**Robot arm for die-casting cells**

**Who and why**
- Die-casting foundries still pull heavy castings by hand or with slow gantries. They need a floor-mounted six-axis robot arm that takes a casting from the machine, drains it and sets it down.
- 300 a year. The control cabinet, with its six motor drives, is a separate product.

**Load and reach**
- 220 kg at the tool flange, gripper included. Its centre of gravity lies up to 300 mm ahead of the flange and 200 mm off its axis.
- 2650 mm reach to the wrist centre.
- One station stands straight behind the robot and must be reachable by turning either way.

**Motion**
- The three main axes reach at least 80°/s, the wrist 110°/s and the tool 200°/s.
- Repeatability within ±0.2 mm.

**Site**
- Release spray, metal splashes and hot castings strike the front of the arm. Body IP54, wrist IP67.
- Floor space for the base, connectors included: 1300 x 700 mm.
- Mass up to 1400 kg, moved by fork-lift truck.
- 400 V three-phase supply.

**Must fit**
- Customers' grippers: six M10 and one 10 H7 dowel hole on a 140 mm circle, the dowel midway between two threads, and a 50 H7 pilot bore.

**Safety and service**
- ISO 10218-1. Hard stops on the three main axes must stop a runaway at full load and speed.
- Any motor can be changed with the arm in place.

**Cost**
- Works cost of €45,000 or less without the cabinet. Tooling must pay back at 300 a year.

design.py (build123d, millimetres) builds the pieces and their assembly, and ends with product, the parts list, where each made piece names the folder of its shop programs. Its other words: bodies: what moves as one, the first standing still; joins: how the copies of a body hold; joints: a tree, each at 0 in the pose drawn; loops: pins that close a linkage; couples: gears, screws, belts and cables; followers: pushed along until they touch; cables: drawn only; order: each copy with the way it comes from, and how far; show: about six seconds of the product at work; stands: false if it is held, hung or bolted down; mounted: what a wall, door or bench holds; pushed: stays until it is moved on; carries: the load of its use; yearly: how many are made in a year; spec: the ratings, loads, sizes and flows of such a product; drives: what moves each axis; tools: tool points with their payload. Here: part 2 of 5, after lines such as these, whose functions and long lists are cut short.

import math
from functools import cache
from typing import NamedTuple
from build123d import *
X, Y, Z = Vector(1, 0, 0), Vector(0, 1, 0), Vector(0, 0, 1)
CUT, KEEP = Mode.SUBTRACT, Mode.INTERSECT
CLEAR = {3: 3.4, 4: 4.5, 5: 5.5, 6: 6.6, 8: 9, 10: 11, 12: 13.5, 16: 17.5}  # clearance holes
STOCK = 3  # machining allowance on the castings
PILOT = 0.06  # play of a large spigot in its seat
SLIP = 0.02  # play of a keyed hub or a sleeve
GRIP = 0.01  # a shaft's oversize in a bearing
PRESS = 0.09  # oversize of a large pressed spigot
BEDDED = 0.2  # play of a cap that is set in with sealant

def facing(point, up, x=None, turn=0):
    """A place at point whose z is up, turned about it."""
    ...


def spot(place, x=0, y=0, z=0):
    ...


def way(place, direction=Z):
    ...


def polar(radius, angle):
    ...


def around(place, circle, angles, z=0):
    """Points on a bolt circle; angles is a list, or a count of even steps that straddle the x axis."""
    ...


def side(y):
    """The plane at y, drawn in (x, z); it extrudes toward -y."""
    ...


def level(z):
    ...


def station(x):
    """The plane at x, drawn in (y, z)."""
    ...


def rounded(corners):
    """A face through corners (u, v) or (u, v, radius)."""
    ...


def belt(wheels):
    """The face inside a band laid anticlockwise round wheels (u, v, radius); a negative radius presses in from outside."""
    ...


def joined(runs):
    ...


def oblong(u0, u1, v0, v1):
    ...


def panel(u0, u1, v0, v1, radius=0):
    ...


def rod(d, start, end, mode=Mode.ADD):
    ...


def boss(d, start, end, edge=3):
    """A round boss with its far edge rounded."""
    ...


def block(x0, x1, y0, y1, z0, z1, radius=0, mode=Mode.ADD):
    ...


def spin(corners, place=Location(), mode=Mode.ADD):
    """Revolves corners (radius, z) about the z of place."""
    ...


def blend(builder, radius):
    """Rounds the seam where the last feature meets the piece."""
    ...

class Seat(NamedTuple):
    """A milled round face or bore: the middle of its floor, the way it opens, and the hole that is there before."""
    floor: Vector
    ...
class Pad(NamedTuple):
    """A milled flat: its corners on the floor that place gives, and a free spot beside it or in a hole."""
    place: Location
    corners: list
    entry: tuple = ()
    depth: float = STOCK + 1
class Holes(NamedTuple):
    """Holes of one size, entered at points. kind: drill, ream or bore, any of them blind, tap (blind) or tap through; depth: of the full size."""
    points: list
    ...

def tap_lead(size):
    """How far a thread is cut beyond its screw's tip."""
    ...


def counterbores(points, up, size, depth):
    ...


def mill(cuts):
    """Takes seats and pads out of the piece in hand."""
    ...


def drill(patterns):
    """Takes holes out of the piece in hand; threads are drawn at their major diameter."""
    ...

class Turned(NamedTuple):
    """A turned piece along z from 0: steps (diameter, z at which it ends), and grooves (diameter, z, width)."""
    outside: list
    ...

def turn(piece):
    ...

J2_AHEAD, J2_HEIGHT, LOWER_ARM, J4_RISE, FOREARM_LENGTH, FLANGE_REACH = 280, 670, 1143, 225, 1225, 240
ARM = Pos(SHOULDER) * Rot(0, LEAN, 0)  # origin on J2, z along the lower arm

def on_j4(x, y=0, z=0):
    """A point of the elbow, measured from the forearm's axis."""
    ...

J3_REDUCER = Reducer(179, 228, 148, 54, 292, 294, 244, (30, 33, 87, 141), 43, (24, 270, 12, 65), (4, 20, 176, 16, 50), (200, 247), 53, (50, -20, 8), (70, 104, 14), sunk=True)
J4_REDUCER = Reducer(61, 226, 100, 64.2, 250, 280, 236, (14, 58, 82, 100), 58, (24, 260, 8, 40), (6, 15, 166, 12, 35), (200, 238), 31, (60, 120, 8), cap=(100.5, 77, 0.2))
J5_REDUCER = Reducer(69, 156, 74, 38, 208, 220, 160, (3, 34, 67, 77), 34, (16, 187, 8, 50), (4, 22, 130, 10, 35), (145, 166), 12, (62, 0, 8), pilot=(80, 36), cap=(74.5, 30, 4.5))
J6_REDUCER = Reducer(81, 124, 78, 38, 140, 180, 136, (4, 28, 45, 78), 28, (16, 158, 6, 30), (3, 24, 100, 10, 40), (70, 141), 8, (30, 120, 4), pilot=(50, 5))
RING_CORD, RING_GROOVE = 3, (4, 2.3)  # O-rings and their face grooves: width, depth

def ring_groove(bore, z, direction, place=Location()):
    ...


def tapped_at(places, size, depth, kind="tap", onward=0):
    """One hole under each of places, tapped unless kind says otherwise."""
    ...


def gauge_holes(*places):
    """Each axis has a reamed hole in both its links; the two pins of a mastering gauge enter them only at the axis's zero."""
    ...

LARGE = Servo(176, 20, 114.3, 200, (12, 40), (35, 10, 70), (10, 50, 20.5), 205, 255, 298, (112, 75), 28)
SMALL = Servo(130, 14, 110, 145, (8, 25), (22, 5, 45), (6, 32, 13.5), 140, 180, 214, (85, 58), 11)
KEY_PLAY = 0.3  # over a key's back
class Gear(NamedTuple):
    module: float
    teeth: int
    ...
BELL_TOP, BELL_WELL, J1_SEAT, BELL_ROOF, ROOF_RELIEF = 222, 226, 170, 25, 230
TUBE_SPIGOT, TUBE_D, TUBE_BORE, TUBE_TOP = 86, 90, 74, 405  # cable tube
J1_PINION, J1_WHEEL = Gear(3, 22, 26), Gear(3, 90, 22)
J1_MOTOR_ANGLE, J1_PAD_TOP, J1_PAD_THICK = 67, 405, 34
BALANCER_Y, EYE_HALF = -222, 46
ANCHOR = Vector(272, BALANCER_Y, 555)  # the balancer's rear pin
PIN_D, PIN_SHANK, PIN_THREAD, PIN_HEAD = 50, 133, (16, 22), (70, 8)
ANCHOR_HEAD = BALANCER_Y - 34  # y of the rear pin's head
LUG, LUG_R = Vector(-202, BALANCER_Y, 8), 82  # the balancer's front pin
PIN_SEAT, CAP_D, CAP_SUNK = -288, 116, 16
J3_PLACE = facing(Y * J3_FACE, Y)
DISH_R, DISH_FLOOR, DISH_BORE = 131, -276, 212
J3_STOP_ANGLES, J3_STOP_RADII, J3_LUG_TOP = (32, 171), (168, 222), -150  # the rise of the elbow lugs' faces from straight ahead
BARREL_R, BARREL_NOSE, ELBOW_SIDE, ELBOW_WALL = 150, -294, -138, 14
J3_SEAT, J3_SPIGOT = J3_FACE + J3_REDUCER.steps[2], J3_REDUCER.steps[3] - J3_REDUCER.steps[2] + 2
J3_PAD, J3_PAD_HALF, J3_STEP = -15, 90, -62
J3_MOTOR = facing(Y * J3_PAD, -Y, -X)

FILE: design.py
J4_FACE, J4_WALL, CHAMBER_FLOOR, CHAMBER_R, CHAMBER_BACK = -238, 14, -213, 110, -100
J4_PLACE = facing(on_j4(J4_FACE), -X)
WRIST_PINION, WRIST_WHEEL = Gear(2, 50, 20), Gear(2, 104, 18)
MOTOR_SPREAD = 7.5 * 360 / WRIST_WHEEL.teeth  # each pinion faces a gap of both wheels
PLATE_THICK = 20
MOTOR_FACE = CHAMBER_BACK + PLATE_THICK
MOTOR_Y, MOTOR_Z = polar(WRIST_PINION.radius + WRIST_WHEEL.radius, MOTOR_SPREAD)
J4_MOTOR, J5_MOTOR = (facing(on_j4(MOTOR_FACE, MOTOR_Y, z), -X) for z in (-MOTOR_Z, MOTOR_Z))
J6_MOTOR = facing(on_j4(MOTOR_FACE), -X, -Z)
PINION_BEARING = (40, 68, 15)  # a 6008 on each pinion's nose floats in the chamber's floor
PINION_NOSE = CHAMBER_FLOOR - PINION_BEARING[2]
LOBE_FRONT, LOBE_FAR, LOBE_FOOT, LOBE_TOP = -236, 288, 131, 362
ELBOW_WEB = [(-230, 130), (-262, 292, 10), (-62, 318, 70), (58, 240, 90), (146, 20), (0, 0), (-90, -40)]
GUSSET = [(-278, 160), (-110, -102), (-60, -102), (-60, 200), (-240, 200)]  # (x, z); its front runs from the barrel to the hub
GUSSET_FAR = [(ELBOW_SIDE, -110), (-68, -110), (100, 150), (100, 200), (ELBOW_SIDE, 200)]  # (y, z)
GUSSET_ROOM = [(-212, 94, 8), (-134, -28, 8), (-134, 94, 8)]
GUSSET_ROOM_FAR = [(-104, -40), (-24, -40), (-24, -5, 20), (40, 94, 8), (-104, 94)]  # (y, z); the core follows the far face at a wall of 20
GUSSET_EDGES, GUSSET_WINDOW = (34, 10), Vector(-201, -50, 40)  # radii of its near and far edge
SCOOP = (Vector(-214, -172, 138), Vector(-204, -180, 196), 50)  # a ball's path and radius
J3_STOP, J3_STOP_Y = [*((*polar(r, 180 - J3_STOP_ANGLES[0]), 6) for r in J3_STOP_RADII[::-1]), (-100, 132, 6), (-52, 166, 6), (-124, 190, 6)], -181
REAR_LUG, REAR_LUG_ROOT = 60, (110, J3_STEP - 3)  # its width, and where its back starts on the hub: radius, y
J3_STOP_POCKETS = [[(-173, 121, 4), (-146, 100, 4), (-120, 134, 4), (-144, 157, 4)], [(-122, 176, 4), (-107, 143, 4), (-74, 163, 4)]]
J3_STOP_RAMP = polar(30, 52)  # the first pocket's front wall leans back by this, and so backs the face that the buffer strikes
WINDOW = ((-122, 278), (-40, 238), 18)
PLATE_POINTS = [on_j4(CHAMBER_BACK, y, z) for y, z in [(-103, 62), (-109, -48), (20, 122), (20, -122), (215, 110), (215, 0), (215, -70)]]
PLATE_DOWELS = [on_j4(CHAMBER_BACK, y, z) for y, z in [(-25, 120), (215, -35)]]
HANGER_Y, HANGER_POINTS = -152, [Vector(-276, -152, 252), Vector(-254, -152, 274)]
CHIN_CLAMP = facing(on_j4(-282, *polar(BARREL_R + 1, 251)), (0, *polar(1, 251)), (0, *polar(1, 161)))
CLAMP_EARS, CLAMP_FOOT = [(-21, -28), (21, -28)], (-28, 28, -34, 9, 4)
J3_BOX_POINTS = [[Vector(x, -38, -J3_PAD_HALF) for x in (-55, 55)], [Vector(J3_PAD_HALF, -38, z) for z in (-55, 55)]]
ELBOW_PLUGS = [facing((104, J3_STEP, 0), Y), facing((-160, MOTOR_Y, LOBE_TOP), Z)]  # the fillers of J3 and J4
ELBOW_CUTS = [
    Seat(Y * J3_SEAT, -Y, 2 * BARREL_R + 4, STOCK + 1, core=J3_REDUCER.spigot - 2 * STOCK),
    Seat(Y * (J3_SEAT + J3_SPIGOT), -Y, J3_REDUCER.spigot + PILOT, J3_SPIGOT, core=J3_REDUCER.spigot - 2 * STOCK, lead=1),
    Pad(facing(Y * J3_PAD, Y), oblong(-100, 110, -J3_PAD_HALF - 1, 110), (0, 0)),
    Seat(Y * (J3_PAD - 8), Y, LARGE.spigot + PILOT, 8, core=LARGE.spigot - 2 * STOCK, lead=1),
    Seat(on_j4(BARREL_NOSE), -X, 2 * BARREL_R - 8, STOCK + 1, core=278),
    Seat(on_j4(J4_FACE), -X, J4_REDUCER.carrier + PILOT, 5, core=72, lead=1),
    *counterbores(J4_REDUCER.carrier_points(J4_PLACE, -J4_WALL), X, J4_REDUCER.carrier_screws[3], CHAMBER_FLOOR - J4_FACE - J4_WALL + 1),
    *(Seat(on_j4(PINION_NOSE - 1, MOTOR_Y, z), X, PINION_BEARING[1], PINION_BEARING[2] + 1, lead=1) for z in (-MOTOR_Z, MOTOR_Z)),
    Pad(facing(X * CHAMBER_BACK, X), [(-123, 380), (-123, 171), (-22, 91), (310, 91), (310, 380)], (0, J4_RISE)),
]
ELBOW_DOWELS = [Holes(PLATE_DOWELS, -X, 8, 12, "ream")]  # reamed with the pinions' bearing seats, so that the motors stand in line with them
ELBOW_HOLES = [
    J3_REDUCER.case_threads(J3_PLACE),
    LARGE.threads(J3_MOTOR),
    J4_REDUCER.carrier_holes(J4_PLACE, J4_WALL),
    Holes(PLATE_POINTS, -X, 8, 16, "tap"),
    Holes(HANGER_POINTS, Y, 6, 12, "tap"),
    Holes([spot(CHIN_CLAMP, *p) for p in CLAMP_EARS], -way(CHIN_CLAMP), 5, 8, "tap"),
    Holes([Vector(x, ELBOW_SIDE - 6, 219) for x in (-130, -92)], Y, 6, 9, "tap"),
    Holes([Vector(12, ELBOW_SIDE - 6, 240)], Y, 10, 20, "tap through"),
    Holes([Vector(-208, -118, 336)], Y, 8, 12, "tap"),
    Holes([Vector(LOBE_FRONT, 250, 210)], X, 14, 13),  # vent and drain of the lobe's dry pocket
    Holes([Vector(LOBE_FRONT + 15, 268, LOBE_FOOT)], Z, 8, 14),
    Holes(J3_BOX_POINTS[0], Z, 5, 10, "tap"),
    Holes(J3_BOX_POINTS[1], -X, 5, 10, "tap"),
    *tapped_at(ELBOW_PLUGS, 10, 18, "tap through"),
    J4_REDUCER.outlet_hole(J4_PLACE, CHAMBER_FLOOR - J4_FACE + 1),
    *gauge_holes(facing((BARREL_R, -125, 0), X), facing(on_j4(-262, 0, BARREL_R), Z)),
]


def chamber(extra):
    """The outline, in (y, z), round the wrist wheels and both pinions."""
    lobe = WRIST_PINION.tip / 2 + 4 + extra
    return belt([(0, J4_RISE, CHAMBER_R + extra), (MOTOR_Y, J4_RISE - MOTOR_Z, lobe), (MOTOR_Y, J4_RISE + MOTOR_Z, lobe)])


@cache
def elbow_casting():
    with BuildPart() as gusset:
        extrude(side(100) * rounded(GUSSET), 100 - ELBOW_SIDE)
        extrude(station(-300) * rounded(GUSSET_FAR), 300, mode=KEEP)
        for y, radius in zip((ELBOW_SIDE, 30), GUSSET_EDGES):
            fillet(gusset.edges().sort_by_distance((-201, y, 40))[0], radius)
        block(-119, 0, J3_STEP - 1, 200, -200, 100, mode=CUT)
        block(CHAMBER_BACK - 3, 0, -100, 200, 0, 300, mode=CUT)
        block(CHAMBER_BACK - 3, 0, ELBOW_SIDE + ELBOW_WALL, 200, 100, 300, mode=CUT)
    with BuildPart() as room:
        extrude(side(100) * rounded(GUSSET_ROOM), 100 - ELBOW_SIDE)
        extrude(station(-300) * rounded(GUSSET_ROOM_FAR), 300, mode=KEEP)
    with BuildPart() as elbow:
        back = CHAMBER_BACK - 2
        spin([(0, -STOCK), (BARREL_R, -STOCK, 3), (BARREL_R, back - BARREL_NOSE, 8), (0, back - BARREL_NOSE)], facing(on_j4(BARREL_NOSE), X))
        extrude(level(0) * rounded([(-272, -200), (0, -200), (0, ELBOW_SIDE), (-244, ELBOW_SIDE, 30), (-272, -BARREL_R - 1)]), 400, mode=CUT)
        web = Solid.extrude(side(ELBOW_SIDE + ELBOW_WALL) * rounded(ELBOW_WEB), -Y * ELBOW_WALL)
        add(web.fillet(5, web.faces().sort_by(Axis.Y)[0].edges().filter_by(lambda edge: edge.center().Z > 200)))
        block(-250, back - 1, ELBOW_SIDE + 2, -60, 120, 296, 6)
        add(gusset.part)
        extrude(station(LOBE_FRONT) * chamber(11), back - 1 - LOBE_FRONT)
        block(LOBE_FRONT, back - 2, 100, LOBE_FAR, LOBE_FOOT, LOBE_TOP, 4)
        extrude(station(back - 20) * motor_plate_outline(), 22 + STOCK)
        spin([(0, 0), (BARREL_R, 0), (BARREL_R, -100 - J3_SEAT + STOCK, 10), (116, J3_STEP - J3_SEAT + STOCK, 6), (0, J3_STEP - J3_SEAT + STOCK)], facing(Y * (J3_SEAT - STOCK), Y))
        extrude(side(J3_PAD + STOCK) * panel(-J3_PAD_HALF, J3_PAD_HALF, -J3_PAD_HALF, J3_PAD_HALF, 12), 70)
        first, last, radius = SCOOP
        length = (last - first).length
        spin([(0, -radius), (radius, -radius, radius - 0.1), (radius, length + radius, radius - 0.1), (0, length + radius)], facing(first, (last - first).normalized(), Y.cross(last - first).normalized()), CUT)
        extrude(side(ELBOW_SIDE + 5) * rounded(J3_STOP), ELBOW_SIDE + 5 - J3_STOP_Y)
        fillet(elbow.faces().sort_by(Axis.Y)[0].edges(), 3)
        mouth = J3_STOP_POCKETS[0]
        foot = [*((x + J3_STOP_RAMP[0], z + J3_STOP_RAMP[1], r) for x, z, r in mouth[:2]), *mouth[2:]]
        loft([side(J3_STOP_Y - 1) * rounded(mouth), side(ELBOW_SIDE - 4) * rounded(foot)], ruled=True, mode=CUT)
        extrude(side(ELBOW_SIDE - 4) * rounded(J3_STOP_POCKETS[1]), 40, mode=CUT)
        near, far = J3_STOP_RADII[0] - 8, J3_STOP_RADII[1] - 4
        rear_lug = rounded([REAR_LUG_ROOT, (130, J3_SEAT + 2), (near, J3_SEAT + 2, 4), (near, J3_STOP_Y, 4), (far + 20, J3_STOP_Y), (far + 20, -104)])
        extrude(Rot(0, J3_STOP_ANGLES[1] - 180, 0) * rear_lug, REAR_LUG)
        block(far, 300, -200, 0, -100, 140, mode=CUT)  # a flat to stand on while the nose is milled
        block(-282, -222, -92, -20, 330, J4_RISE + 148, 5)  # J4 zero mark
        extrude(side(-120) * belt([(p.X, p.Z, 11) for p in HANGER_POINTS]), -120 - HANGER_Y)
        boss(26, (-208, -90, 336), (-208, -118, 336), 3)
        extrude(CHIN_CLAMP * panel(*CLAMP_FOOT), -12)
        extrude(side(ELBOW_SIDE + 2) * belt([(-130, 219, 11), (-92, 219, 11)]), 8)
        blend(elbow, 3)
        boss(28, (12, ELBOW_SIDE + 2, 240), (12, ELBOW_SIDE - 6, 240), 2)
        blend(elbow, 3)
        extrude(side(ELBOW_SIDE + 18) * belt([(*WINDOW[0], WINDOW[2]), (*WINDOW[1], WINDOW[2])]), 30, mode=CUT)
        rod(40, GUSSET_WINDOW - Vector(16, 0, 10), GUSSET_WINDOW + Vector(40, 0, 25), CUT)
        add(room.part, mode=CUT)
        floor = J4_FACE - 5 - BARREL_NOSE
        nose = [(0, -STOCK - 1), (140, -STOCK - 1), (139.5, 10, 3), (131, 14, 3), (129, floor - 6, 4), (120, floor), (36, floor), (36, 90), (0, 90)]
        spin(nose, facing(on_j4(BARREL_NOSE), X), CUT)
        extrude(station(CHAMBER_FLOOR) * chamber(0), CHAMBER_BACK + STOCK - CHAMBER_FLOOR, mode=CUT)
        extrude(station(LOBE_FRONT + 12) * panel(228, LOBE_FAR - 12, LOBE_FOOT + 12, LOBE_TOP - 12, 10), 140, mode=CUT)
        spigot, bore = J3_REDUCER.spigot / 2 - STOCK, LARGE.spigot / 2 - STOCK
        spin([(0, -5), (spigot, -5), (spigot, 65, 3), (bore, 65), (bore, 140), (0, 140)], facing(Y * J3_SEAT, Y), CUT)
    return elbow.part


def motor_plate_outline():
    return rounded([(-121, 172, 26), (-22, 92, 60), (205, 92, 10), (222, LOBE_FOOT + 2, 10), (LOBE_FAR - 2, LOBE_FOOT + 2, 6), (LOBE_FAR - 2, LOBE_TOP - 2, 6), (-20, LOBE_TOP - 2, 80), (-121, 305, 26)])


def make_elbow_housing():
    with BuildPart() as elbow:
        add(elbow_casting())
        mill(ELBOW_CUTS)
        drill(ELBOW_DOWELS + ELBOW_HOLES)
    return elbow.part


# ---------------------------------------------------------------- forearm
HEAD_R, HEAD_LENGTH, NEAR_FACE, FAR_FACE, NEAR_CHEEK, FAR_CHEEK = 110, 300, -122, 150, -100, 122
COLLAR_FRONT, COLLAR_SUNK = -378, 6
ROOT = FOREARM_LENGTH + COLLAR_FRONT + COLLAR_SUNK
TUBE = [(440, 101), (760, 113), (ROOT - 12, 114)]  # x, radius
ROOT_D, TUBE_WALL, ROOT_BORE, ROOT_SCREWS = 224, 10, 140, (16, 182, 12, 40)

ROOT_RINGS = (200, 150)  # outside and inside the screws, whose holes open into J4's grease
BLEND = [(296, -116, 144, 107, 12), (350, -110, 132, 106, 50), (410, -104, 110, 103, 90), (470, -101, 101, 101, 100)]  # x, y, y, half height, radius
FORK = [(-130, NEAR_CHEEK), (172, NEAR_CHEEK, 24), (197, -62, 30), (197, 36, 30), (150, 90, 120), (87, FAR_CHEEK + 1, 60), (-130, FAR_CHEEK + 1)]
HEAD_ROOM = [(210, NEAR_CHEEK, 10), (400, NEAR_CHEEK), (400, FAR_CHEEK), (138, FAR_CHEEK, 4), (210, 44, 30)]
TRAIN = Gear(2.5, 34, 14)  # the spur gears under the covers
TRAIN_STEP, TRAIN_GAP = 2 * TRAIN.radius, 4
J6_APEX, J5_APEX = 3 * TRAIN_STEP, 4 * TRAIN_STEP
FRONT_BEARING, FRONT_BEARING_X = (40, 90, 23), 442
FRONT_SEAL, FRONT_SEAL_X = (45, 100, 10), FRONT_BEARING_X + FRONT_BEARING[2] + 2  # keeps the mitre gears' grease out of the tube
TELLTALE = facing((TUBE[1][0], TUBE[1][1], 0), Y)  # a plug in the dry tube, which shows a leaking seal and drains it
SLEEVE_D, SLEEVE_FLANGE, SLEEVE_SUNK, SLEEVE_CIRCLE = 80, (104, 6), 8, 92
COVER_SCREW_R, J5_WALL, J5_WASHER = 101, 16, (20, 2, 10.5)  # hard washers spread the J5 screws' load on the aluminium
COVER_POINTS = [
    *((x, j * COVER_SCREW_R) for x in range(0, HEAD_LENGTH + 1, HEAD_LENGTH // 4) for j in (-1, 1)),
    *(polar(COVER_SCREW_R, 90 + 36 * k) for k in range(1, 5)),
    *((HEAD_LENGTH + u, v) for u, v in (polar(COVER_SCREW_R, a) for a in (-45, 0, 45))),
]
CHEEKS = [facing(Y * NEAR_FACE, -Y), facing(Y * FAR_FACE, Y)]  # the faces under the covers
J5_PLACE = facing(Y * FAR_CHEEK, -Y)
ROOT_PLACE = facing(X * ROOT, X)
# Bearing sleeves, z inward from the face of the flange: J6 head, J6 pivot, J5 pivot, J5 head
SLEEVES = [CHEEKS[k] * facing((x, 0, SLEEVE_FLANGE[1] - SLEEVE_SUNK), -Z) for k, x in [(0, J6_APEX), (0, 0), (1, 0), (1, J5_APEX)]]
PIVOT_SLEEVES = SLEEVES[1:3]
SLEEVE_SCREW, SLEEVE_BOSS = 16, (108, 3)  # M5 with 10 of thread in the casting; a boss inside the near cheek keeps their holes blind
SLEEVE_THREAD = SLEEVE_SCREW - SLEEVE_FLANGE[1] + tap_lead(5)
IDLERS = [CHEEKS[0] * Pos(k * TRAIN_STEP, 0) for k in (1, 2)] + [CHEEKS[1] * Pos(k * TRAIN_STEP, 0) for k in (1, 2, 3)]
IDLER_SPIGOT = (13, 6)
HEAD_PLUGS = [facing((x, y, HEAD_R), Z) for x, y in [(250, 30), (280, -50)]]  # filler and outlet of the mitre gears' room
COVER_PORTS = [(37, 85), (262, 85)]  # (x, z): those of the room under each cover, drilled down through the cheek
COVER_PLUGS = [facing((x, y, HEAD_R), Z) for y in ((NEAR_FACE + NEAR_CHEEK) / 2, (FAR_FACE + FAR_CHEEK) / 2) for x, _ in COVER_PORTS]
# The sleeves in the two line-bored cheeks alone locate the J5 axis. One dowel clocks the carrier; it is relieved toward the axis
J5_DOWEL, J5_DOWEL_SUNK, J5_DOWEL_PLACE = (12, 40), 14, J5_PLACE * Rot(0, 0, 120) * Pos(62, 0, 0)
THRUST_SEAT, THRUST_D, THRUST_FLANGE, THRUST_CIRCLE, THRUST_WALL = facing(X * 194, X), 52, (76, 5), 65, 20  # the sleeve at the J6 drive shaft's nose
J5_MARK = 108  # degrees from the forearm's axis
WALLS = [NEAR_CHEEK - NEAR_FACE, FAR_FACE - FAR_CHEEK]
FOREARM_CUTS = [
    *(Pad(cheek, oblong(-HEAD_R - 2, HEAD_LENGTH + HEAD_R + 2, -HEAD_R - 2, HEAD_R + 2)) for cheek in CHEEKS),
    *(Seat(spot(s, z=SLEEVE_FLANGE[1]), -way(s), SLEEVE_FLANGE[0] + 1, SLEEVE_SUNK, core=SLEEVE_D - 2 * STOCK) for s in SLEEVES),
    *(Seat(spot(s, z=WALLS[k // 2] + 3), -way(s), SLEEVE_D, WALLS[k // 2] + 3 - SLEEVE_FLANGE[1], core=SLEEVE_D - 2 * STOCK, lead=1, in_line=s in PIVOT_SLEEVES) for k, s in enumerate(SLEEVES)),
    *(Seat(p, Y, J5_WASHER[0] + 2, WALLS[1] - J5_WALL) for p in J5_REDUCER.carrier_points(J5_PLACE, -J5_WALL)),
    *(Seat(spot(i, z=-IDLER_SPIGOT[1] - 0.5), way(i), IDLER_SPIGOT[0], IDLER_SPIGOT[1] + 0.5, lead=0.5) for i in IDLERS),
    Seat(X * ROOT, X, 240, STOCK + 1, core=ROOT_BORE),
    Seat(X * FRONT_SEAL_X, X, FRONT_SEAL[1], FRONT_SEAL[2], core=80, lead=1),
    Seat(X * FRONT_BEARING_X, X, FRONT_BEARING[1], FRONT_SEAL_X - FRONT_BEARING_X, core=80, lead=1),
    Seat(THRUST_SEAT.position, -X, THRUST_FLANGE[0] + 2, STOCK + 1, core=THRUST_D - 2 * STOCK),
    Seat(spot(THRUST_SEAT, z=THRUST_WALL + 1), -X, THRUST_D, THRUST_WALL + 1, core=THRUST_D - 2 * STOCK, lead=1),
]
J5_BOSS = J5_REDUCER.carrier
J5_SEAT = Pad(J5_PLACE, oblong(-82, 82, -82, 82))
FOREARM_DOWEL = [Holes([spot(J5_DOWEL_PLACE, z=-WALLS[1])], -Y, J5_DOWEL[0], WALLS[1], "ream")]
FOREARM_HOLES = [
    *(Holes([spot(cheek, *p) for p in COVER_POINTS], -way(cheek), 6, 14, "tap") for cheek in CHEEKS),
    *(Holes(around(s, SLEEVE_CIRCLE, 4, SLEEVE_FLANGE[1]), way(s), 5, SLEEVE_THREAD, "tap", SLEEVE_THREAD + 2) for s in SLEEVES),
    *(Holes([spot(i, z=-IDLER_SPIGOT[1] - 0.5)], -way(i), 8, WALLS[1] - IDLER_SPIGOT[1] - 0.5, "tap through") for i in IDLERS),
    J5_REDUCER.carrier_holes(J5_PLACE, J5_WALL),
    Holes(around(ROOT_PLACE, ROOT_SCREWS[1], ROOT_SCREWS[0]), -X, ROOT_SCREWS[2], 25, "tap"),
    Holes(around(ROOT_PLACE, ROOT_SCREWS[1], [90]), -X, 8, 12, "ream"),
    Holes([Vector(x, y, -z) for x, z, ys in [(304, 118, (14, 56)), (700, 118, (-21, 21))] for y in ys], Z, 8, 10, "tap"),
    *tapped_at(HEAD_PLUGS, 10, 14, "tap through"),
    *tapped_at([TELLTALE], 10, TUBE_WALL + 1, "tap through"),
    *tapped_at(COVER_PLUGS, 10, 14, onward=HEAD_R - COVER_PORTS[0][1] + 5),
    *(Holes([Vector(x, cheek.position.Y, z) for x, z in COVER_PORTS], -way(cheek), 8, wall / 2) for cheek, wall in zip(CHEEKS, WALLS)),
    Holes([J5_REDUCER.outlet(J5_PLACE, -WALLS[1])], -Y, J5_REDUCER.grease_way[2], WALLS[1]),
    Holes(around(THRUST_SEAT, THRUST_CIRCLE, 4), X, 5, SLEEVE_SCREW - THRUST_FLANGE[1] + tap_lead(5), "tap"),
    *gauge_holes(facing((822, 0, 136), Z), Rot(0, -J5_MARK, 0) * facing((HEAD_R, NEAR_FACE + WALLS[0] / 2, 0), X)),
]


def stadium(radius):
    return belt([(0, 0, radius), (HEAD_LENGTH, 0, radius)])


@cache
def forearm_casting():
    with BuildPart() as room:
        extrude(level(-HEAD_R) * rounded(HEAD_ROOM), 2 * HEAD_R)
        extrude(side(200) * stadium(HEAD_R - 14), 400, mode=KEEP)
    with BuildPart() as forearm:
        extrude(side(FAR_FACE + STOCK) * stadium(HEAD_R), FAR_FACE - NEAR_FACE + 2 * STOCK)
        loft([station(x) * panel(y0, y1, -half, half, radius) for x, y0, y1, half, radius in BLEND])
        spin([(0, 380), (TUBE[0][1], 380), *((r, x) for x, r in TUBE), (ROOT_D / 2 + STOCK, ROOT - 8), (ROOT_D / 2 + STOCK, ROOT + STOCK), (0, ROOT + STOCK)], facing((0, 0, 0), X))
        extrude(level(-150) * rounded(FORK), 300, mode=CUT)
        rod(J5_REDUCER.nose + 6, Y * 80, Y * (FAR_CHEEK + 1), CUT)
        rod(J5_BOSS, Y * (FAR_CHEEK - STOCK), Y * (FAR_CHEEK + 5))
        with BuildSketch(side(FAR_CHEEK + 6)):  # lug for an optional J5 stop; the range is the controller's
            with Locations((112, -70)):
                RegularPolygon(19, 6)
        extrude(amount=34)
        for x, y in [(304, 35), (700, 0)]:  # dress pads
            extrude(level(-90) * belt([(x, y - 21, 11), (x, y + 21, 11)]), -28)
            blend(forearm, 4)
            fillet(forearm.faces().filter_by(Plane.XY).sort_by_distance((x, y, -120))[0].edges(), 3)
        block(808, 836, -14, 14, 100, 136, 3)  # J4 zero mark
        add(room.part, mode=CUT)
        rod(THRUST_FLANGE[0], spot(THRUST_SEAT, z=-STOCK), spot(THRUST_SEAT, z=THRUST_WALL))
        rod(THRUST_D - 2 * STOCK, spot(THRUST_SEAT, z=-5), spot(THRUST_SEAT, z=THRUST_WALL + 5), CUT)
        for x in (0, J6_APEX):
            rod(SLEEVE_BOSS[0], (x, NEAR_CHEEK - 1, 0), (x, NEAR_CHEEK + SLEEVE_BOSS[1], 0))
        mouth, wall = FRONT_SEAL_X + FRONT_SEAL[2], FRONT_SEAL_X - 1
        inside = [(60, 380), (60, FRONT_BEARING_X - 12, 10), (40, FRONT_BEARING_X - 12), (40, mouth), (58, mouth, 2), (60, wall, 4), (TUBE[0][1] - TUBE_WALL, wall, 15), (TUBE[1][1] - TUBE_WALL, TUBE[1][0]), (TUBE[1][1] - TUBE_WALL, ROOT - 62, 10), (ROOT_BORE / 2, ROOT - 38, 10), (ROOT_BORE / 2, ROOT + 10)]
        spin([(0, 380), *inside, (0, ROOT + 10)], facing((0, 0, 0), X), CUT)
        for sleeve in SLEEVES:
            rod(SLEEVE_D - 2 * STOCK, spot(sleeve, z=-10), spot(sleeve, z=40), CUT)
    return forearm.part


def make_forearm():
    with BuildPart() as forearm:
        add(forearm_casting())
        mill([*FOREARM_CUTS, J5_SEAT])
        spin([(ROOT_D / 2 - PILOT / 2, -COLLAR_SUNK - 1), (130, -COLLAR_SUNK - 1), (130, 1), (ROOT_D / 2 - PILOT / 2, 1)], ROOT_PLACE, CUT)
        for bore in ROOT_RINGS:
            ring_groove(bore, 0, -1, ROOT_PLACE)
        drill(FOREARM_DOWEL + FOREARM_HOLES)
    return forearm.part


# ---------------------------------------------------------------- wrist body
KNUCKLE_R, KNUCKLE_NEAR, NOSE_R = 105, -95, 91
J5_SEAT_Y = FAR_CHEEK - J5_REDUCER.steps[2]
J6_FACE = -208
J6_PLACE = facing(X * J6_FACE, X, turn=60)
NOSE_END = J6_FACE + J6_REDUCER.steps[2]
NOSE_SLEEVE = facing(X * (NEAR_FACE + SLEEVE_SUNK - SLEEVE_FLANGE[1]), X)
# The 61816's seat is bored from inside, in one set-up with the reducer's; its C3 clearance takes up what play the spigot has
PIVOT_BEARING, PIVOT_BEARING_Y, PIVOT_SEAL, KNUCKLE_WALL = (SLEEVE_D, 100, 10), -82, (SLEEVE_D, 100, 10), 33
NOSE_RECESS = (20, 4)  # round each plug on the nose: diameter, depth
NOSE_PLUGS = [facing((-130, *polar(NOSE_R - NOSE_RECESS[1], angle)), (0, *polar(1, angle))) for angle in (146, 34)]  # J6's filler and vent
KNUCKLE_PLUGS = [Rot(0, angle, 0) * facing((KNUCKLE_R - 3, -30, 0), X) for angle in (-50, 50)]  # J5's filler and vent
WRIST_CUTS = [
    Seat(Y * J5_SEAT_Y, Y, J5_REDUCER.flange + 4, NOSE_R + 1 - J5_SEAT_Y, core=J5_REDUCER.spigot - 2 * STOCK, cored=True),
    Seat(Y * (J5_SEAT_Y - 12), Y, J5_REDUCER.spigot + SLIP, 12, core=J5_REDUCER.spigot - 2 * STOCK, lead=1),
    Seat(Y * PIVOT_BEARING_Y, Y, PIVOT_BEARING[1] - 2 * GRIP, KNUCKLE_NEAR + KNUCKLE_WALL - PIVOT_BEARING_Y, core=93, lead=1),
    Seat(Y * KNUCKLE_NEAR, -Y, 2 * KNUCKLE_R + 4, STOCK + 1, core=93),
    Seat(Y * (KNUCKLE_NEAR + PIVOT_SEAL[2]), -Y, PIVOT_SEAL[1], PIVOT_SEAL[2], core=93, lead=1),
    Seat(X * NOSE_END, -X, 2 * NOSE_R + 4, STOCK + 1, core=J6_REDUCER.spigot - 2 * STOCK),
    Seat(spot(NOSE_SLEEVE, z=SLEEVE_FLANGE[1]), -X, J6_REDUCER.spigot + PILOT, spot(NOSE_SLEEVE, z=SLEEVE_FLANGE[1]).X - NOSE_END, core=SLEEVE_D - 2 * STOCK, lead=1, cored=True),
    Seat(X * -62, -X, SLEEVE_D, -62 - spot(NOSE_SLEEVE, z=SLEEVE_FLANGE[1]).X, core=SLEEVE_D - 2 * STOCK, lead=1),
]
WRIST_HOLES = [
    J5_REDUCER.case_threads(J5_PLACE),
    J6_REDUCER.case_threads(J6_PLACE),
    Holes(around(NOSE_SLEEVE, SLEEVE_CIRCLE, 4, SLEEVE_FLANGE[1]), X, 5, SLEEVE_THREAD, "tap"),
    *tapped_at(NOSE_PLUGS, 10, NOSE_R - NOSE_RECESS[1] - J6_REDUCER.spigot / 2 + 1, "tap through"),
    *tapped_at(KNUCKLE_PLUGS, 10, 14, onward=KNUCKLE_R - J5_REDUCER.spigot / 2 + 1),
    *gauge_holes(Rot(0, -J5_MARK, 0) * facing((KNUCKLE_R - 3, -78, 0), X), J6_PLACE * facing((NOSE_R, 0, 58), X)),
]


@cache
def wrist_body_casting():
    with BuildPart() as wrist:
        near = facing(Y * (KNUCKLE_NEAR - STOCK), Y)
        top = J5_SEAT_Y + STOCK - near.position.Y
        spin([(0, 0), (KNUCKLE_R - 3, 0, 6), (KNUCKLE_R - 3, 112, 20), (KNUCKLE_R + 2, 122, 4), (KNUCKLE_R + 2, top), (0, top)], near)
        spin([(0, 0), (NOSE_R, 0), (NOSE_R, STOCK - NOSE_END), (0, STOCK - NOSE_END)], facing(X * (NOSE_END - STOCK), X))
        blend(wrist, 5)
        for plug in NOSE_PLUGS:
            rod(NOSE_RECESS[0], plug.position, spot(plug, z=10), CUT)
        rod(J5_REDUCER.flange + 4 - 2 * STOCK, Y * (J5_SEAT_Y + STOCK), Y * 120, CUT)
        bore = J5_REDUCER.spigot / 2 - STOCK
        spin([(0, -5), (46.5, -5), (46.5, KNUCKLE_WALL + STOCK), (bore, KNUCKLE_WALL + STOCK, 12), (bore, top + 5), (0, top + 5)], near, CUT)
        floor = spot(NOSE_SLEEVE, z=SLEEVE_FLANGE[1]).X - STOCK
        rod(J6_REDUCER.spigot - 2 * STOCK, X * -200, X * floor, CUT)
        rod(SLEEVE_D - 2 * STOCK, X * -200, X * 0, CUT)
    return wrist.part


def make_wrist_body():
    with BuildPart() as wrist:
        add(wrist_body_casting())
        mill(WRIST_CUTS)
        drill(WRIST_HOLES)
    return wrist.part


# ---------------------------------------------------------------- wrist covers, flange and rings
GASKET, GASKET_FITTED = 1, 0.8
COVER_HEIGHT, COVER_BEVEL, COVER_ROOM, COVER_SEAT, COVER_DRAFT = 28, (18, 14), (92, 24), 12, 2
GASKET_RADII = (HEAD_R - 0.5, COVER_ROOM[0] + 1)
COVER_CUTS = [Seat(Vector(*p, COVER_SEAT), Z, 12, COVER_HEIGHT - COVER_SEAT) for p in COVER_POINTS]
COVER_HOLES = [Holes([Vector(*p, 0) for p in COVER_POINTS], Z, CLEAR[6], COVER_SEAT + 1)]


def wrist_cover_casting(stock=1.5):
    grown = stock * math.tan(math.radians(COVER_DRAFT))
    with BuildPart() as room:
        extrude(level(-stock) * stadium(COVER_ROOM[0] + grown), COVER_ROOM[1] + stock, taper=COVER_DRAFT)
        fillet(room.faces().sort_by(Axis.Z)[-1].edges(), 6)
    with BuildPart() as cover:
        shoulder = COVER_HEIGHT - COVER_BEVEL[1]
        extrude(level(-stock) * stadium(HEAD_R + grown), shoulder + stock, taper=COVER_DRAFT)
        extrude(cover.faces().sort_by(Axis.Z)[-1], COVER_BEVEL[1], taper=math.degrees(math.atan2(*COVER_BEVEL)))
        fillet(cover.faces().sort_by(Axis.Z)[-1].edges(), 8)
        add(room.part, mode=CUT)
    return cover.part


def make_wrist_cover():
    with BuildPart() as cover:
        add(wrist_cover_casting(0))
        mill(COVER_CUTS)
        drill(COVER_HOLES)
    return cover.part


def make_cover_gasket():
    with BuildPart() as gasket:
        extrude(stadium(GASKET_RADII[0]), GASKET)
        extrude(stadium(GASKET_RADII[1]), GASKET, mode=CUT)
        drill(COVER_HOLES)
    return gasket.part


FLANGE_THICK, TOOL_CIRCLE, KIDNEY = FLANGE_REACH + J6_FACE, 140, (18, 11)
FLANGE = Turned([(160, 22), (J6_REDUCER.carrier, FLANGE_THICK), (J6_REDUCER.pilot[0] - SLIP, FLANGE_THICK + 4)], [(50, 10), (0, FLANGE_THICK + 4)], edge=1)
FLANGE_PLACE = Pos(0, 0, FLANGE_THICK)  # the carrier's face, seen from the flange
FLANGE_MARK = Pad(facing((*polar(77, 120), 10), (*polar(1, 120), 0), Z), oblong(-11, 13, -24, 24))
FLANGE_HOLES = [
    Holes(J6_REDUCER.carrier_points(FLANGE_PLACE, KIDNEY[1] - FLANGE_THICK), Z, CLEAR[10], FLANGE_THICK - KIDNEY[1]),
    Holes(around(Location(), TOOL_CIRCLE, 6), Z, 10, 22, "tap through"),
    Holes(around(Location(), TOOL_CIRCLE, [240]), Z, 10, 12, "ream"),
]
FLANGE_PLUG = FLANGE_MARK.place * Pos(3, 0, 0)  # J6's outlet
FLANGE_SIDE_HOLES = [
    J6_REDUCER.outlet_hole(FLANGE_PLACE, FLANGE_THICK - FLANGE_PLUG.position.Z),
    *tapped_at([FLANGE_PLUG], 6, 12, onward=48),
    *gauge_holes(facing((FLANGE.outside[0][0] / 2, 0, 11), X)),
]


def make_tool_flange():
    with BuildPart() as flange:
        turn(FLANGE)
        count, step, circle = J6_REDUCER.carrier_screws[:3]
        with BuildSketch():
            for group in range(3):
                first = 60 + 120 * group - step * (count - 1) / 2
                SlotArc(Edge.make_circle(circle / 2, start_angle=first, end_angle=first + step * (count - 1)), KIDNEY[0])
        extrude(amount=KIDNEY[1], mode=CUT)
        mill([FLANGE_MARK])
        drill(FLANGE_HOLES + FLANGE_SIDE_HOLES)
    return flange.part


GUARD = Turned([(175, J6_REDUCER.steps[1])], [(J6_REDUCER.carrier + 4, 3), (J6_REDUCER.nose + PILOT, 20), (170, J6_REDUCER.steps[1])])
GUARD_POINTS, GUARD_SUNK = around(Location(), 152, [0, 90, 180, 270]), 5  # its screws lie under the face seal
GUARD_CUTS = counterbores([p + Z * GUARD_SUNK for p in GUARD_POINTS], -Z, 4, GUARD_SUNK)
GUARD_HOLES = [Holes(GUARD_POINTS, Z, CLEAR[4], GUARD.inside[1][1])]
GUARD_THREADS = Holes([p + Z * GUARD.length for p in GUARD_POINTS], Z, 4, 9, "tap")  # in the reducer's case
COLLAR_BACK = J4_FACE - J4_REDUCER.steps[2]
REAR_BEARING, REAR_SEAL = (40, 68, 15), (40, 62, 7)  # the seal keeps J4's grease out of the forearm
COLLAR_PLACE, COLLAR_HEADS = facing(on_j4(COLLAR_FRONT), X), 24  # the screws' heads and the seal are sunk to the same floor
COLLAR_WEB, COLLAR_LENGTH = COLLAR_HEADS + REAR_SEAL[2], COLLAR_BACK - COLLAR_FRONT
COLLAR = Turned(
    [(268, 26), (284, COLLAR_LENGTH)],
    [(ROOT_D, COLLAR_SUNK), (REAR_BEARING[1], COLLAR_SUNK + REAR_BEARING[2]), (58, COLLAR_HEADS), (REAR_SEAL[1], COLLAR_WEB), (J4_REDUCER.spigot + PILOT, COLLAR_LENGTH)],
    edge=1,
)
COLLAR_PLUG = facing((COLLAR.outside[1][0] / 2, 0, COLLAR_WEB + 5), X)  # J4's outlet
COLLAR_POINTS = around(Location(), ROOT_SCREWS[1], ROOT_SCREWS[0], COLLAR_HEADS)
COLLAR_CUTS = counterbores(COLLAR_POINTS, Z, ROOT_SCREWS[2], COLLAR_WEB - COLLAR_HEADS)
COLLAR_HOLES = [
    *tapped_at([COLLAR_PLUG], 10, 14, onward=(COLLAR.outside[1][0] - J4_REDUCER.spigot) / 2 + 1),
    J4_REDUCER.case_threads(COLLAR_PLACE.inverse() * J4_PLACE),
    Holes(COLLAR_POINTS, -Z, CLEAR[12], COLLAR_HEADS - COLLAR_SUNK),
    Holes(around(Location(), ROOT_SCREWS[1], [90], COLLAR_WEB), -Z, 8, COLLAR_WEB - COLLAR_SUNK, "ream"),
]
ELBOW_CAP = Turned([(228, 4), (DISH_BORE - BEDDED, 12)], [(0, 5), (DISH_BORE - 8, 12)])
TUBE_LENGTH = TUBE_TOP - J1_SEAT + BELL_ROOF
CABLE_TUBE = Turned([(TUBE_SPIGOT + PRESS, BELL_ROOF), (TUBE_D + 4, TUBE_LENGTH - 30), (TUBE_D, TUBE_LENGTH)], [(TUBE_BORE, TUBE_LENGTH)], edge=1)


def turned(piece, holes=()):
    with BuildPart() as part:
        turn(piece)
        if holes:
            drill(holes)
    return part.part


def make_guard_ring():
    with BuildPart() as ring:
        turn(GUARD)
        mill(GUARD_CUTS)
        drill(GUARD_HOLES)
    return ring.part


def make_collar():
    with BuildPart() as collar:
        turn(COLLAR)
        mill(COLLAR_CUTS)
        drill(COLLAR_HOLES)
    return collar.part


def make_elbow_cap():
    return turned(ELBOW_CAP)


def make_cable_tube():
    return turned(CABLE_TUBE)


MOTOR_PLATE = facing(X * CHAMBER_BACK, X)  # the plate is drawn in the elbow's (y, z)
HOOD_POINTS = [[Vector(y, LOBE_TOP - 2, PLATE_THICK / 2) for y in (120, 250)], [Vector(LOBE_FAR - 2, z, PLATE_THICK / 2) for z in (170, 320)]]


def in_plate(points, z):
    return [Vector(p.Y, p.Z, z) for p in points]


MOTOR_PLATE_CUTS = [
    *(Seat(p, Z, SMALL.spigot + PILOT, PLATE_THICK, core=SMALL.spigot - 2 * STOCK, lead=1) for p in in_plate([m.position for m in (J4_MOTOR, J5_MOTOR, J6_MOTOR)], 0)),
    *counterbores(in_plate(PLATE_POINTS, PLATE_THICK - 9), Z, 8, 9),
]
# One dowel places the plate; the other clocks it, in a slot that points at the first
CLOCKING_DOWEL, PLACING_DOWEL = in_plate(PLATE_DOWELS, PLATE_THICK)
DOWEL_SLOT, DOWEL_SLOT_PLACE = (10, 8 + SLIP), facing(CLOCKING_DOWEL, Z, (PLACING_DOWEL - CLOCKING_DOWEL).normalized())
MOTOR_PLATE_DOWELS = [Holes([PLACING_DOWEL], -Z, 8, PLATE_THICK, "ream")]
MOTOR_PLATE_HOLES = [
    Holes(in_plate(PLATE_POINTS, PLATE_THICK), -Z, CLEAR[8], PLATE_THICK),
    Holes(in_plate([p for m in (J4_MOTOR, J5_MOTOR, J6_MOTOR) for p in SMALL.points(m)], PLATE_THICK), -Z, 8, SMALL.threads(J6_MOTOR).depth, "tap"),
    Holes(HOOD_POINTS[0], -Y, 5, 10, "tap"),
    Holes(HOOD_POINTS[1], -X, 5, 10, "tap"),
]


def make_motor_plate():
    with BuildPart() as plate:
        extrude(motor_plate_outline(), PLATE_THICK)
        mill(MOTOR_PLATE_CUTS)
        drill(MOTOR_PLATE_DOWELS + MOTOR_PLATE_HOLES)
        with BuildSketch(Plane(DOWEL_SLOT_PLACE)):
            SlotOverall(*DOWEL_SLOT)
        extrude(amount=-PLATE_THICK, mode=CUT)
    return plate.part


# ---------------------------------------------------------------- gears and shafts
def half_tooth(gear, pitch_radius, r):
    """Half the angle of a 20 degree involute tooth at the radius r."""
    roll = [math.tan(a) - a for a in (math.radians(20), math.acos(min(pitch_radius * math.cos(math.radians(20)) / r, 1)))]
    return math.degrees((math.pi * gear.module / 2 - gear.backlash) / (2 * pitch_radius) + roll[0] - roll[1])


def teeth(gear):
    """The outline of a spur gear, a tooth on the x axis."""
    base, root, tip = gear.radius * math.cos(math.radians(20)), gear.radius - 1.25 * gear.module, gear.tip / 2

    def half(r):
        return half_tooth(gear, gear.radius, r)

    foot, runs = max(base, root), []
    flank = (foot, (2 * foot + tip) / 3, tip)
    for k in range(gear.teeth):
        middle = 360 * k / gear.teeth
        rise, fall = ([Vector(*polar(r, middle + s * half(r))) for r in flank] for s in (-1, 1))
        runs += [[Vector(*polar(root, middle - half(foot)))], rise, fall[::-1], [Vector(*polar(root, middle + half(foot)))]]
    return joined(runs)


class Wheel(NamedTuple):
    """A turned blank with teeth from z = start on; keyway: width, and how far it reaches from the axis."""
    gear: Gear
    blank: Turned
    keyway: tuple = ()
    holes: list = []
    start: float = 0


def keyway(width, reach, length, start=0):
    block(0, reach, -width / 2, width / 2, start, start + length, mode=CUT)


def cut_gear(wheel):
    with BuildPart() as part:
        turn(wheel.blank)
        gaps = panel(-200, 200, -200, 200) - teeth(wheel.gear)
        extrude(level(wheel.start) * gaps, wheel.gear.width, mode=CUT)
        if wheel.keyway:
            keyway(*wheel.keyway, wheel.blank.length)
        if wheel.holes:
            drill(wheel.holes)
    return part.part


def key_seat(servo):
    return servo.key[0], servo.key[2] + KEY_PLAY


def wrist_pinion(front):
    """A pinion whose teeth begin at x = front, between the journal on its nose and the hub that reaches back to the motor shaft's shoulder.

    At the drive's peak the mesh gives 710 N; the nose bearing takes 550 to 600 of it for J4, and 400 to 470 for J5."""
    start, length = front - PINION_NOSE, MOTOR_FACE - SMALL.shaft[1] - PINION_NOSE
    keyed = SMALL.shaft[2] - SMALL.shaft[1] + 1
    outside = [(PINION_BEARING[0] + GRIP, PINION_BEARING[2]), (46, start), (WRIST_PINION.tip, start + WRIST_PINION.width), (44, length)]
    return Wheel(WRIST_PINION, Turned(outside, [(30, length - keyed), (SMALL.shaft[0], length)]), key_seat(SMALL), start=start)


J1_WHEEL_Z, J1_WHEEL_SEAT, J1_WHEEL_CIRCLE = 335, 120, 144
J1_PINION_Z = J1_WHEEL_Z - 2
J1_PINION_LENGTH = J1_PAD_TOP - LARGE.shaft[1] - J1_PINION_Z
J4_WHEEL_X, J5_WHEEL_X, J4_SEAT_D, J5_SEAT_D, GEAR_SEAT = -209, -182, 60, 35, 22
KEY, KEY_SUNK, SHORT_KEY, LONG_KEY = 6, 3.5, 16, 20  # DIN 6885 keys, 6 x 6
TRAIN_HUB, SHIM = (38, 23), 0.5  # a train gear's hub reaches into its sleeve; shims are chosen to set the mitre gears' backlash
SPUR_BEARING, SHAFT_BEARING = (17, 40, 12), (25, 47, 12)  # 6203 and 6005


def hub_keyway(seat):
    return KEY, seat / 2 + KEY - KEY_SUNK + KEY_PLAY


def disc_gear(gear, bore, holes=()):
    return Wheel(gear, Turned([(gear.tip, gear.width)], [(bore, gear.width)]), () if holes else hub_keyway(bore), list(holes))


GEARS = {
    "j1_pinion": Wheel(J1_PINION, Turned([(J1_PINION.tip, J1_PINION.width), (54, J1_PINION_LENGTH)], [(LARGE.shaft[0], J1_PINION_LENGTH)]), key_seat(LARGE)),
    "j1_wheel": disc_gear(J1_WHEEL, J1_WHEEL_SEAT, [Holes(around(Location(), J1_WHEEL_CIRCLE, 8, J1_WHEEL.width), -Z, CLEAR[8], J1_WHEEL.width)]),
    "j4_pinion": wrist_pinion(J4_WHEEL_X - 1),
    "j5_pinion": wrist_pinion(J5_WHEEL_X - 1),
    "j4_wheel": disc_gear(WRIST_WHEEL, J4_SEAT_D),
    "j5_wheel": disc_gear(WRIST_WHEEL, J5_SEAT_D),
    "train_gear": Wheel(TRAIN, Turned([(TRAIN.tip, TRAIN.width), TRAIN_HUB], [(GEAR_SEAT, TRAIN_HUB[1])]), hub_keyway(GEAR_SEAT)),
    "idler_gear": Wheel(TRAIN, Turned([(TRAIN.tip, TRAIN.width)], [(35, TRAIN.width - SPUR_BEARING[2]), (SPUR_BEARING[1] - 2 * GRIP, TRAIN.width)])),
}


def make_j1_pinion():
    return cut_gear(GEARS["j1_pinion"])


def make_j1_wheel():
    return cut_gear(GEARS["j1_wheel"])


def make_j4_pinion():
    return cut_gear(GEARS["j4_pinion"])


def make_j5_pinion():
    return cut_gear(GEARS["j5_pinion"])


def make_j4_wheel():
    return cut_gear(GEARS["j4_wheel"])


def make_j5_wheel():
    return cut_gear(GEARS["j5_wheel"])


def make_train_gear():
    return cut_gear(GEARS["train_gear"])


def make_idler_gear():
    return cut_gear(GEARS["idler_gear"])


class Shaft(NamedTuple):
    """A turned shaft with key seats toward +x: (diameter there, z of the middle, length)."""
    body: Turned
    keys: list


def keyed_shaft(shaft, holes=()):
    with BuildPart() as part:
        turn(shaft.body)
        if holes:
            drill(holes)
        for d, z, length in shaft.keys:
            with BuildSketch(Plane((d / 2 - KEY_SUNK, 0, z), x_dir=Z, z_dir=X)):
                SlotOverall(length, KEY)
            extrude(amount=KEY_SUNK + 1, mode=CUT)
    return part.part


CLIPS = {22: (21, 1.2), 35: (33, 1.5), 60: (57, 2)}  # DIN 471: groove, thickness
BORE_CLIPS = {40: (42.5, 1.75), 47: (49.5, 1.75)}  # DIN 472: groove, thickness
BEVEL, BEVEL_FRONT, BEVEL_BACK = Gear(3, 24, 15), 25, 58  # the mitre gears' faces, from the apex
SLEEVE_LENGTH, SLEEVE_LIP, LONGER = 60, 4, FAR_FACE + NEAR_FACE
OVERHANG = SLEEVE_SUNK - SLEEVE_FLANGE[1] + TRAIN_GAP  # from a sleeve's face to its spur gear
SHAFT_END = 4  # beyond a gear, for its circlip
SLEEVE_RING = (75, 12)  # the O-ring on a sleeve: bore, z


def clip_groove(d, z, before):
    """The groove for a circlip that stands before or behind z."""
    groove, width = CLIPS[d][0], CLIPS[d][1] + 0.1
    return groove, z - width if before else z, width


def bore_groove(d, z):
    return BORE_CLIPS[d][0], z, BORE_CLIPS[d][1] + 0.1


def inner_bearing_z(longer):
    return SLEEVE_LENGTH + longer - 5 - SHAFT_BEARING[2]


def sleeve_groove(d, z):
    """The groove for the O-ring round a sleeve."""
    return d - 1.6 * RING_CORD, z - RING_GROOVE[0] / 2, RING_GROOVE[0]


def sleeve(longer):
    length, clip = SLEEVE_LENGTH + longer, inner_bearing_z(longer) + SHAFT_BEARING[2]
    outside = [(SLEEVE_FLANGE[0], SLEEVE_FLANGE[1] - SHIM), (SLEEVE_D - GRIP, length)]
    return Turned(outside, [(40, SLEEVE_LIP), (SHAFT_BEARING[1], length)], [sleeve_groove(SLEEVE_D, SLEEVE_RING[1])], [bore_groove(SHAFT_BEARING[1], clip)])


SHAFT_START = -(OVERHANG + TRAIN.width + SHAFT_END)  # a cross shaft's outer end, from its sleeve's face
SLEEVE_HOLES = [Holes(around(Location(), SLEEVE_CIRCLE, 4), Z, CLEAR[5], SLEEVE_FLANGE[1])]


def cross_shaft(longer):
    back = SLEEVE_LENGTH + longer + 2 - SHAFT_START
    front, spur = back + BEVEL_BACK - BEVEL_FRONT, SHAFT_END + TRAIN_HUB[1]
    seat, journal = GEAR_SEAT - SLIP, SHAFT_BEARING[0] + GRIP
    steps = [(seat, spur), (journal, SLEEVE_LIP + SHAFT_BEARING[2] - SHAFT_START), (30, inner_bearing_z(longer) - SHAFT_START), (journal, back), (seat, front + SHAFT_END)]
    grooves = [clip_groove(GEAR_SEAT, SHAFT_END, True), clip_groove(GEAR_SEAT, front, False)]
    return Shaft(Turned(steps, grooves=grooves), [(GEAR_SEAT, (SHAFT_END + spur) / 2, LONG_KEY), (GEAR_SEAT, (back + front) / 2, LONG_KEY)])


J5_SHAFT_X = J5_APEX + BEVEL_FRONT - SHAFT_END  # its front end in the forearm
NEEDLE, CORE_SEAL = (22, 28, 12), (22, 28, 4)  # HK2212; a G 22 x 28 x 4 at each end of the tube shuts the gap round the J6 shaft
J5_SHAFT_LENGTH = FOREARM_LENGTH + J5_WHEEL_X + WRIST_WHEEL.width + SHAFT_END + 1 - J5_SHAFT_X
J5_WHEEL_Z = FOREARM_LENGTH + J5_WHEEL_X - J5_SHAFT_X
REAR_BEARING_Z, FRONT_BEARING_Z = ROOT - J5_SHAFT_X, FRONT_BEARING_X - J5_SHAFT_X
BEVEL_HUB = SHAFT_END + BEVEL_BACK - BEVEL_FRONT
FRONT_SHOULDER, J5_TUBE = FRONT_BEARING_Z + FRONT_BEARING[2] + SHIM, (45, 25)
FRONT_TRACK, REAR_TRACK = FRONT_SEAL[0] - 0.15, REAR_SEAL[0] - 0.1  # ground within h11 for the seals' lips
J5_SHAFT = Shaft(
    Turned(
        [
            (J5_SEAT_D - SLIP, BEVEL_HUB), (FRONT_BEARING[0] + GRIP, FRONT_SHOULDER), (FRONT_TRACK, FRONT_SHOULDER + 18), (J5_TUBE[0], REAR_BEARING_Z - SHIM),
            (REAR_BEARING[0] + GRIP, REAR_BEARING_Z + REAR_BEARING[2] + 1), (REAR_TRACK, REAR_BEARING_Z + 30), (38, J5_WHEEL_Z), (J5_SEAT_D - SLIP, J5_SHAFT_LENGTH),
        ],
        [(NEEDLE[1], NEEDLE[2] + CORE_SEAL[2]), (J5_TUBE[1], J5_SHAFT_LENGTH - CORE_SEAL[2]), (CORE_SEAL[1], J5_SHAFT_LENGTH)],
        [clip_groove(J5_SEAT_D, SHAFT_END, True), clip_groove(J5_SEAT_D, J5_WHEEL_Z + WRIST_WHEEL.width, False)],
    ),
    [(J5_SEAT_D, BEVEL_HUB - 11, SHORT_KEY), (J5_SEAT_D, J5_WHEEL_Z + WRIST_WHEEL.width / 2, SHORT_KEY)],
)
COUPLING_LENGTH = 72
COUPLING_X = MOTOR_FACE - SMALL.shaft[1] - COUPLING_LENGTH

# The J6 shaft runs on past its mitre gear into a ball bearing, which takes the thrust and is shimmed to set the mesh.
# Between this and the needle bearing the gear gives 0.03 mm at peak torque; the far end floats in the coupling.
THRUST_PLACE, THRUST_BEARING_Z, THRUST_RING = THRUST_SEAT * Pos(0, 0, -THRUST_FLANGE[1]), 11, (47, 16)
THRUST_BACK = THRUST_BEARING_Z + SPUR_BEARING[2]
THRUST_SLEEVE = Turned(
    [THRUST_FLANGE, (THRUST_D - SLIP, THRUST_BACK + 3)],
    [(SPUR_BEARING[1], THRUST_BACK), (35, THRUST_BACK + 3)],
    [sleeve_groove(THRUST_D, THRUST_RING[1])],
    [bore_groove(SPUR_BEARING[1], THRUST_BEARING_Z - BORE_CLIPS[SPUR_BEARING[1]][1] - 0.1)],
)
THRUST_HOLES = [Holes(around(Location(), THRUST_CIRCLE, 4), Z, CLEAR[5], THRUST_FLANGE[1])]
J6_SHAFT_X = THRUST_PLACE.position.X + THRUST_BEARING_Z + 0.5
J6_JOURNAL, J6_BEVEL_Z = SPUR_BEARING[2] + SHIM - 0.5, J6_APEX + BEVEL_FRONT - J6_SHAFT_X
J6_BEVEL_END = J6_BEVEL_Z + BEVEL_BACK - BEVEL_FRONT
J6_SHAFT_LENGTH = FOREARM_LENGTH + MOTOR_FACE - SMALL.shaft[2] - 2 - J6_SHAFT_X
J6_SHAFT = Shaft(
    Turned([(SPUR_BEARING[0], J6_JOURNAL), (GEAR_SEAT - SLIP, J6_SHAFT_LENGTH)], grooves=[clip_groove(GEAR_SEAT, J6_BEVEL_Z, True), clip_groove(GEAR_SEAT, J6_BEVEL_END, False)]),
    [(GEAR_SEAT, (J6_BEVEL_Z + J6_BEVEL_END) / 2, LONG_KEY), (GEAR_SEAT, J6_SHAFT_LENGTH - 16, LONG_KEY)],
)
J6_SHAFT_HOLES = [Holes([Vector()], Z, 6, 12, "tap")]
COUPLING = Turned([(44, COUPLING_LENGTH)], [(GEAR_SEAT, COUPLING_LENGTH)])
COUPLING_SCREW = Vector(-22, 0, 52)  # on the motor's shaft
COUPLING_HOLES = [Holes([COUPLING_SCREW], X, 6, 11.5, "tap through")]
IDLER_TOP = TRAIN_GAP + SPUR_BEARING[2]  # of its bearing, over the cheek; the screw's head then clears the cast cover by 2.4
IDLER_LENGTH = IDLER_SPIGOT[1] + IDLER_TOP - 0.2
IDLER_PIN = Turned([(IDLER_SPIGOT[0] - SLIP, IDLER_SPIGOT[1]), (23, IDLER_SPIGOT[1] + TRAIN_GAP), (SPUR_BEARING[0] + GRIP, IDLER_LENGTH)], [(8.5, IDLER_LENGTH)])


def make_bearing_sleeve():
    return turned(sleeve(0), SLEEVE_HOLES)


def make_long_bearing_sleeve():
    return turned(sleeve(LONGER), SLEEVE_HOLES)


def make_thrust_sleeve():
    return turned(THRUST_SLEEVE, THRUST_HOLES)


def make_sleeve_shim():
    return turned(Turned([(SLEEVE_FLANGE[0], SHIM)], [(SLEEVE_D + 1, SHIM)], edge=0), SLEEVE_HOLES)


def make_cross_shaft():
    return keyed_shaft(cross_shaft(0))


def make_long_cross_shaft():
    return keyed_shaft(cross_shaft(LONGER))


def make_j5_drive_shaft():
    return keyed_shaft(J5_SHAFT)


def make_j6_drive_shaft():
    return keyed_shaft(J6_SHAFT, J6_SHAFT_HOLES)


def make_coupling():
    with BuildPart() as coupling:
        turn(COUPLING)
        keyway(*hub_keyway(GEAR_SEAT), COUPLING_LENGTH)
        drill(COUPLING_HOLES)
    return coupling.part


def make_idler_pin():
    return turned(IDLER_PIN)


# ---------------------------------------------------------------- balancer
# At 195 bar, with 1.6 litres of gas, it pushes with 38 to 51 kN. Of the 12.4 kN m that arm and payload ask of J2, it leaves
# 4.8 forward (5.4 with the load 300 ahead of the flange), 6.3 leaning back with the forearm folded over, and 5.8 with no load.
LUG_PIN = spot(ARM, *LUG)
SPAN = (ANCHOR - LUG_PIN).length
BALANCER = facing(LUG_PIN, (ANCHOR - LUG_PIN).normalized(), Y)  # z from the front pin to the rear one
BARREL_D, BARREL_END, BARREL_BORE, ROD_D, EYE_R, ROD_COLLAR = 82, 486, 70, 50, 47, 70
STROKE = (-188, 12)
EYE_BEARING, EYE_SEAL, THRUST_WASHER = (PIN_D, 62, 25), (PIN_D, 62, 5), (70, 1, PIN_D + 0.1)  # NK 50/25, G 50 x 62 x 5, AS 5070
# The rear eye lies between two thrust washers and places the cylinder; the front eye floats, 5 clear of each cast cheek.
FRONT_EYE_HALF, REAR_EYE_OUT = 42, ANCHOR_HEAD - BALANCER_Y + THRUST_WASHER[1] + 0.1
EYE_WEBS, EYE_BEARINGS, EYE_SEALS = [(-12, 12), (25, 41)], [(-37, 12), (-25, 0)], [(-42, 37), (-30, 41)]  # along the pin, front and rear eye
BOOT_RIBS, BOOT_LAP = 15, 16
PIN_NECK = PIN_HEAD[1] + PIN_SHANK
PIN = Turned([PIN_HEAD, (PIN_D - SLIP, PIN_NECK), (PIN_THREAD[0], PIN_NECK + PIN_THREAD[1])], grooves=[(13, PIN_NECK, 3.5)], edge=1)
PIN_PORT = PIN_HEAD[1] + BALANCER_Y - PIN_SEAT - 6  # where the grease comes out, at the web of either eye
PIN_HOLES = [
    Holes([Vector(x, 0, 0) for x in (-24, 24)], Z, 8, 6),  # for a face spanner
    Holes([Vector()], Z, 6, 8, "tap", PIN_PORT + 1),
    Holes([Vector(0, PIN_D / 2, PIN_PORT)], -Y, 4, PIN_D / 2),
]
CAP_RING_Z = (12, 9)  # an O-ring holds each cap in, so that it can be prised out to reach the grease nipple
LUG_CAP = Turned([(CAP_D - 8, 6), (CAP_D - BEDDED, 22)], [(0, 8), (CAP_D - 14, 22)], [(CAP_D - 12, 3, 2), sleeve_groove(CAP_D, CAP_RING_Z[0])], edge=1.5)
EYE_RECESS = 84
EYE_CAP = Turned([(2 * EYE_R, 4), (EYE_RECESS - BEDDED, 14)], [(0, 3), (PIN_HEAD[0] + 3, 14)], [sleeve_groove(EYE_RECESS, CAP_RING_Z[1])], edge=1)


def make_balancer_pin():
    return turned(PIN, PIN_HOLES)


def make_lug_cap():
    return turned(LUG_CAP)


def make_eye_cap():
    return turned(EYE_CAP)


def eye_bore(z, web):
    rod(PIN_D + 3, (-60, 0, z), (60, 0, z), CUT)
    for shoulder, mouth in zip(web, (-60, 60)):
        rod(EYE_BEARING[1], (shoulder, 0, z), (mouth, 0, z), CUT)


def make_balancer_barrel():
    with BuildPart() as barrel:
        r = BARREL_D / 2
        spin([(0, 20), (r, 20), (r, BARREL_END, 2), (0, BARREL_END)])
        rod(2 * EYE_R, X * -FRONT_EYE_HALF, X * FRONT_EYE_HALF)
        eye_bore(0, EYE_WEBS[0])
        rod(BARREL_BORE, Z * (BARREL_END - 90 + STROKE[0]), Z * (BARREL_END - 60 + STROKE[1]), CUT)
        rod(BARREL_BORE, Z * 55, Z * (BARREL_END - 100), CUT)  # gas room
        rod(ROD_D + 0.1, Z * (BARREL_END - 100), Z * BARREL_END, CUT)
        rod(16, (0, 30, 150), (0, r + 2, 150))  # filling valve
    return barrel.part
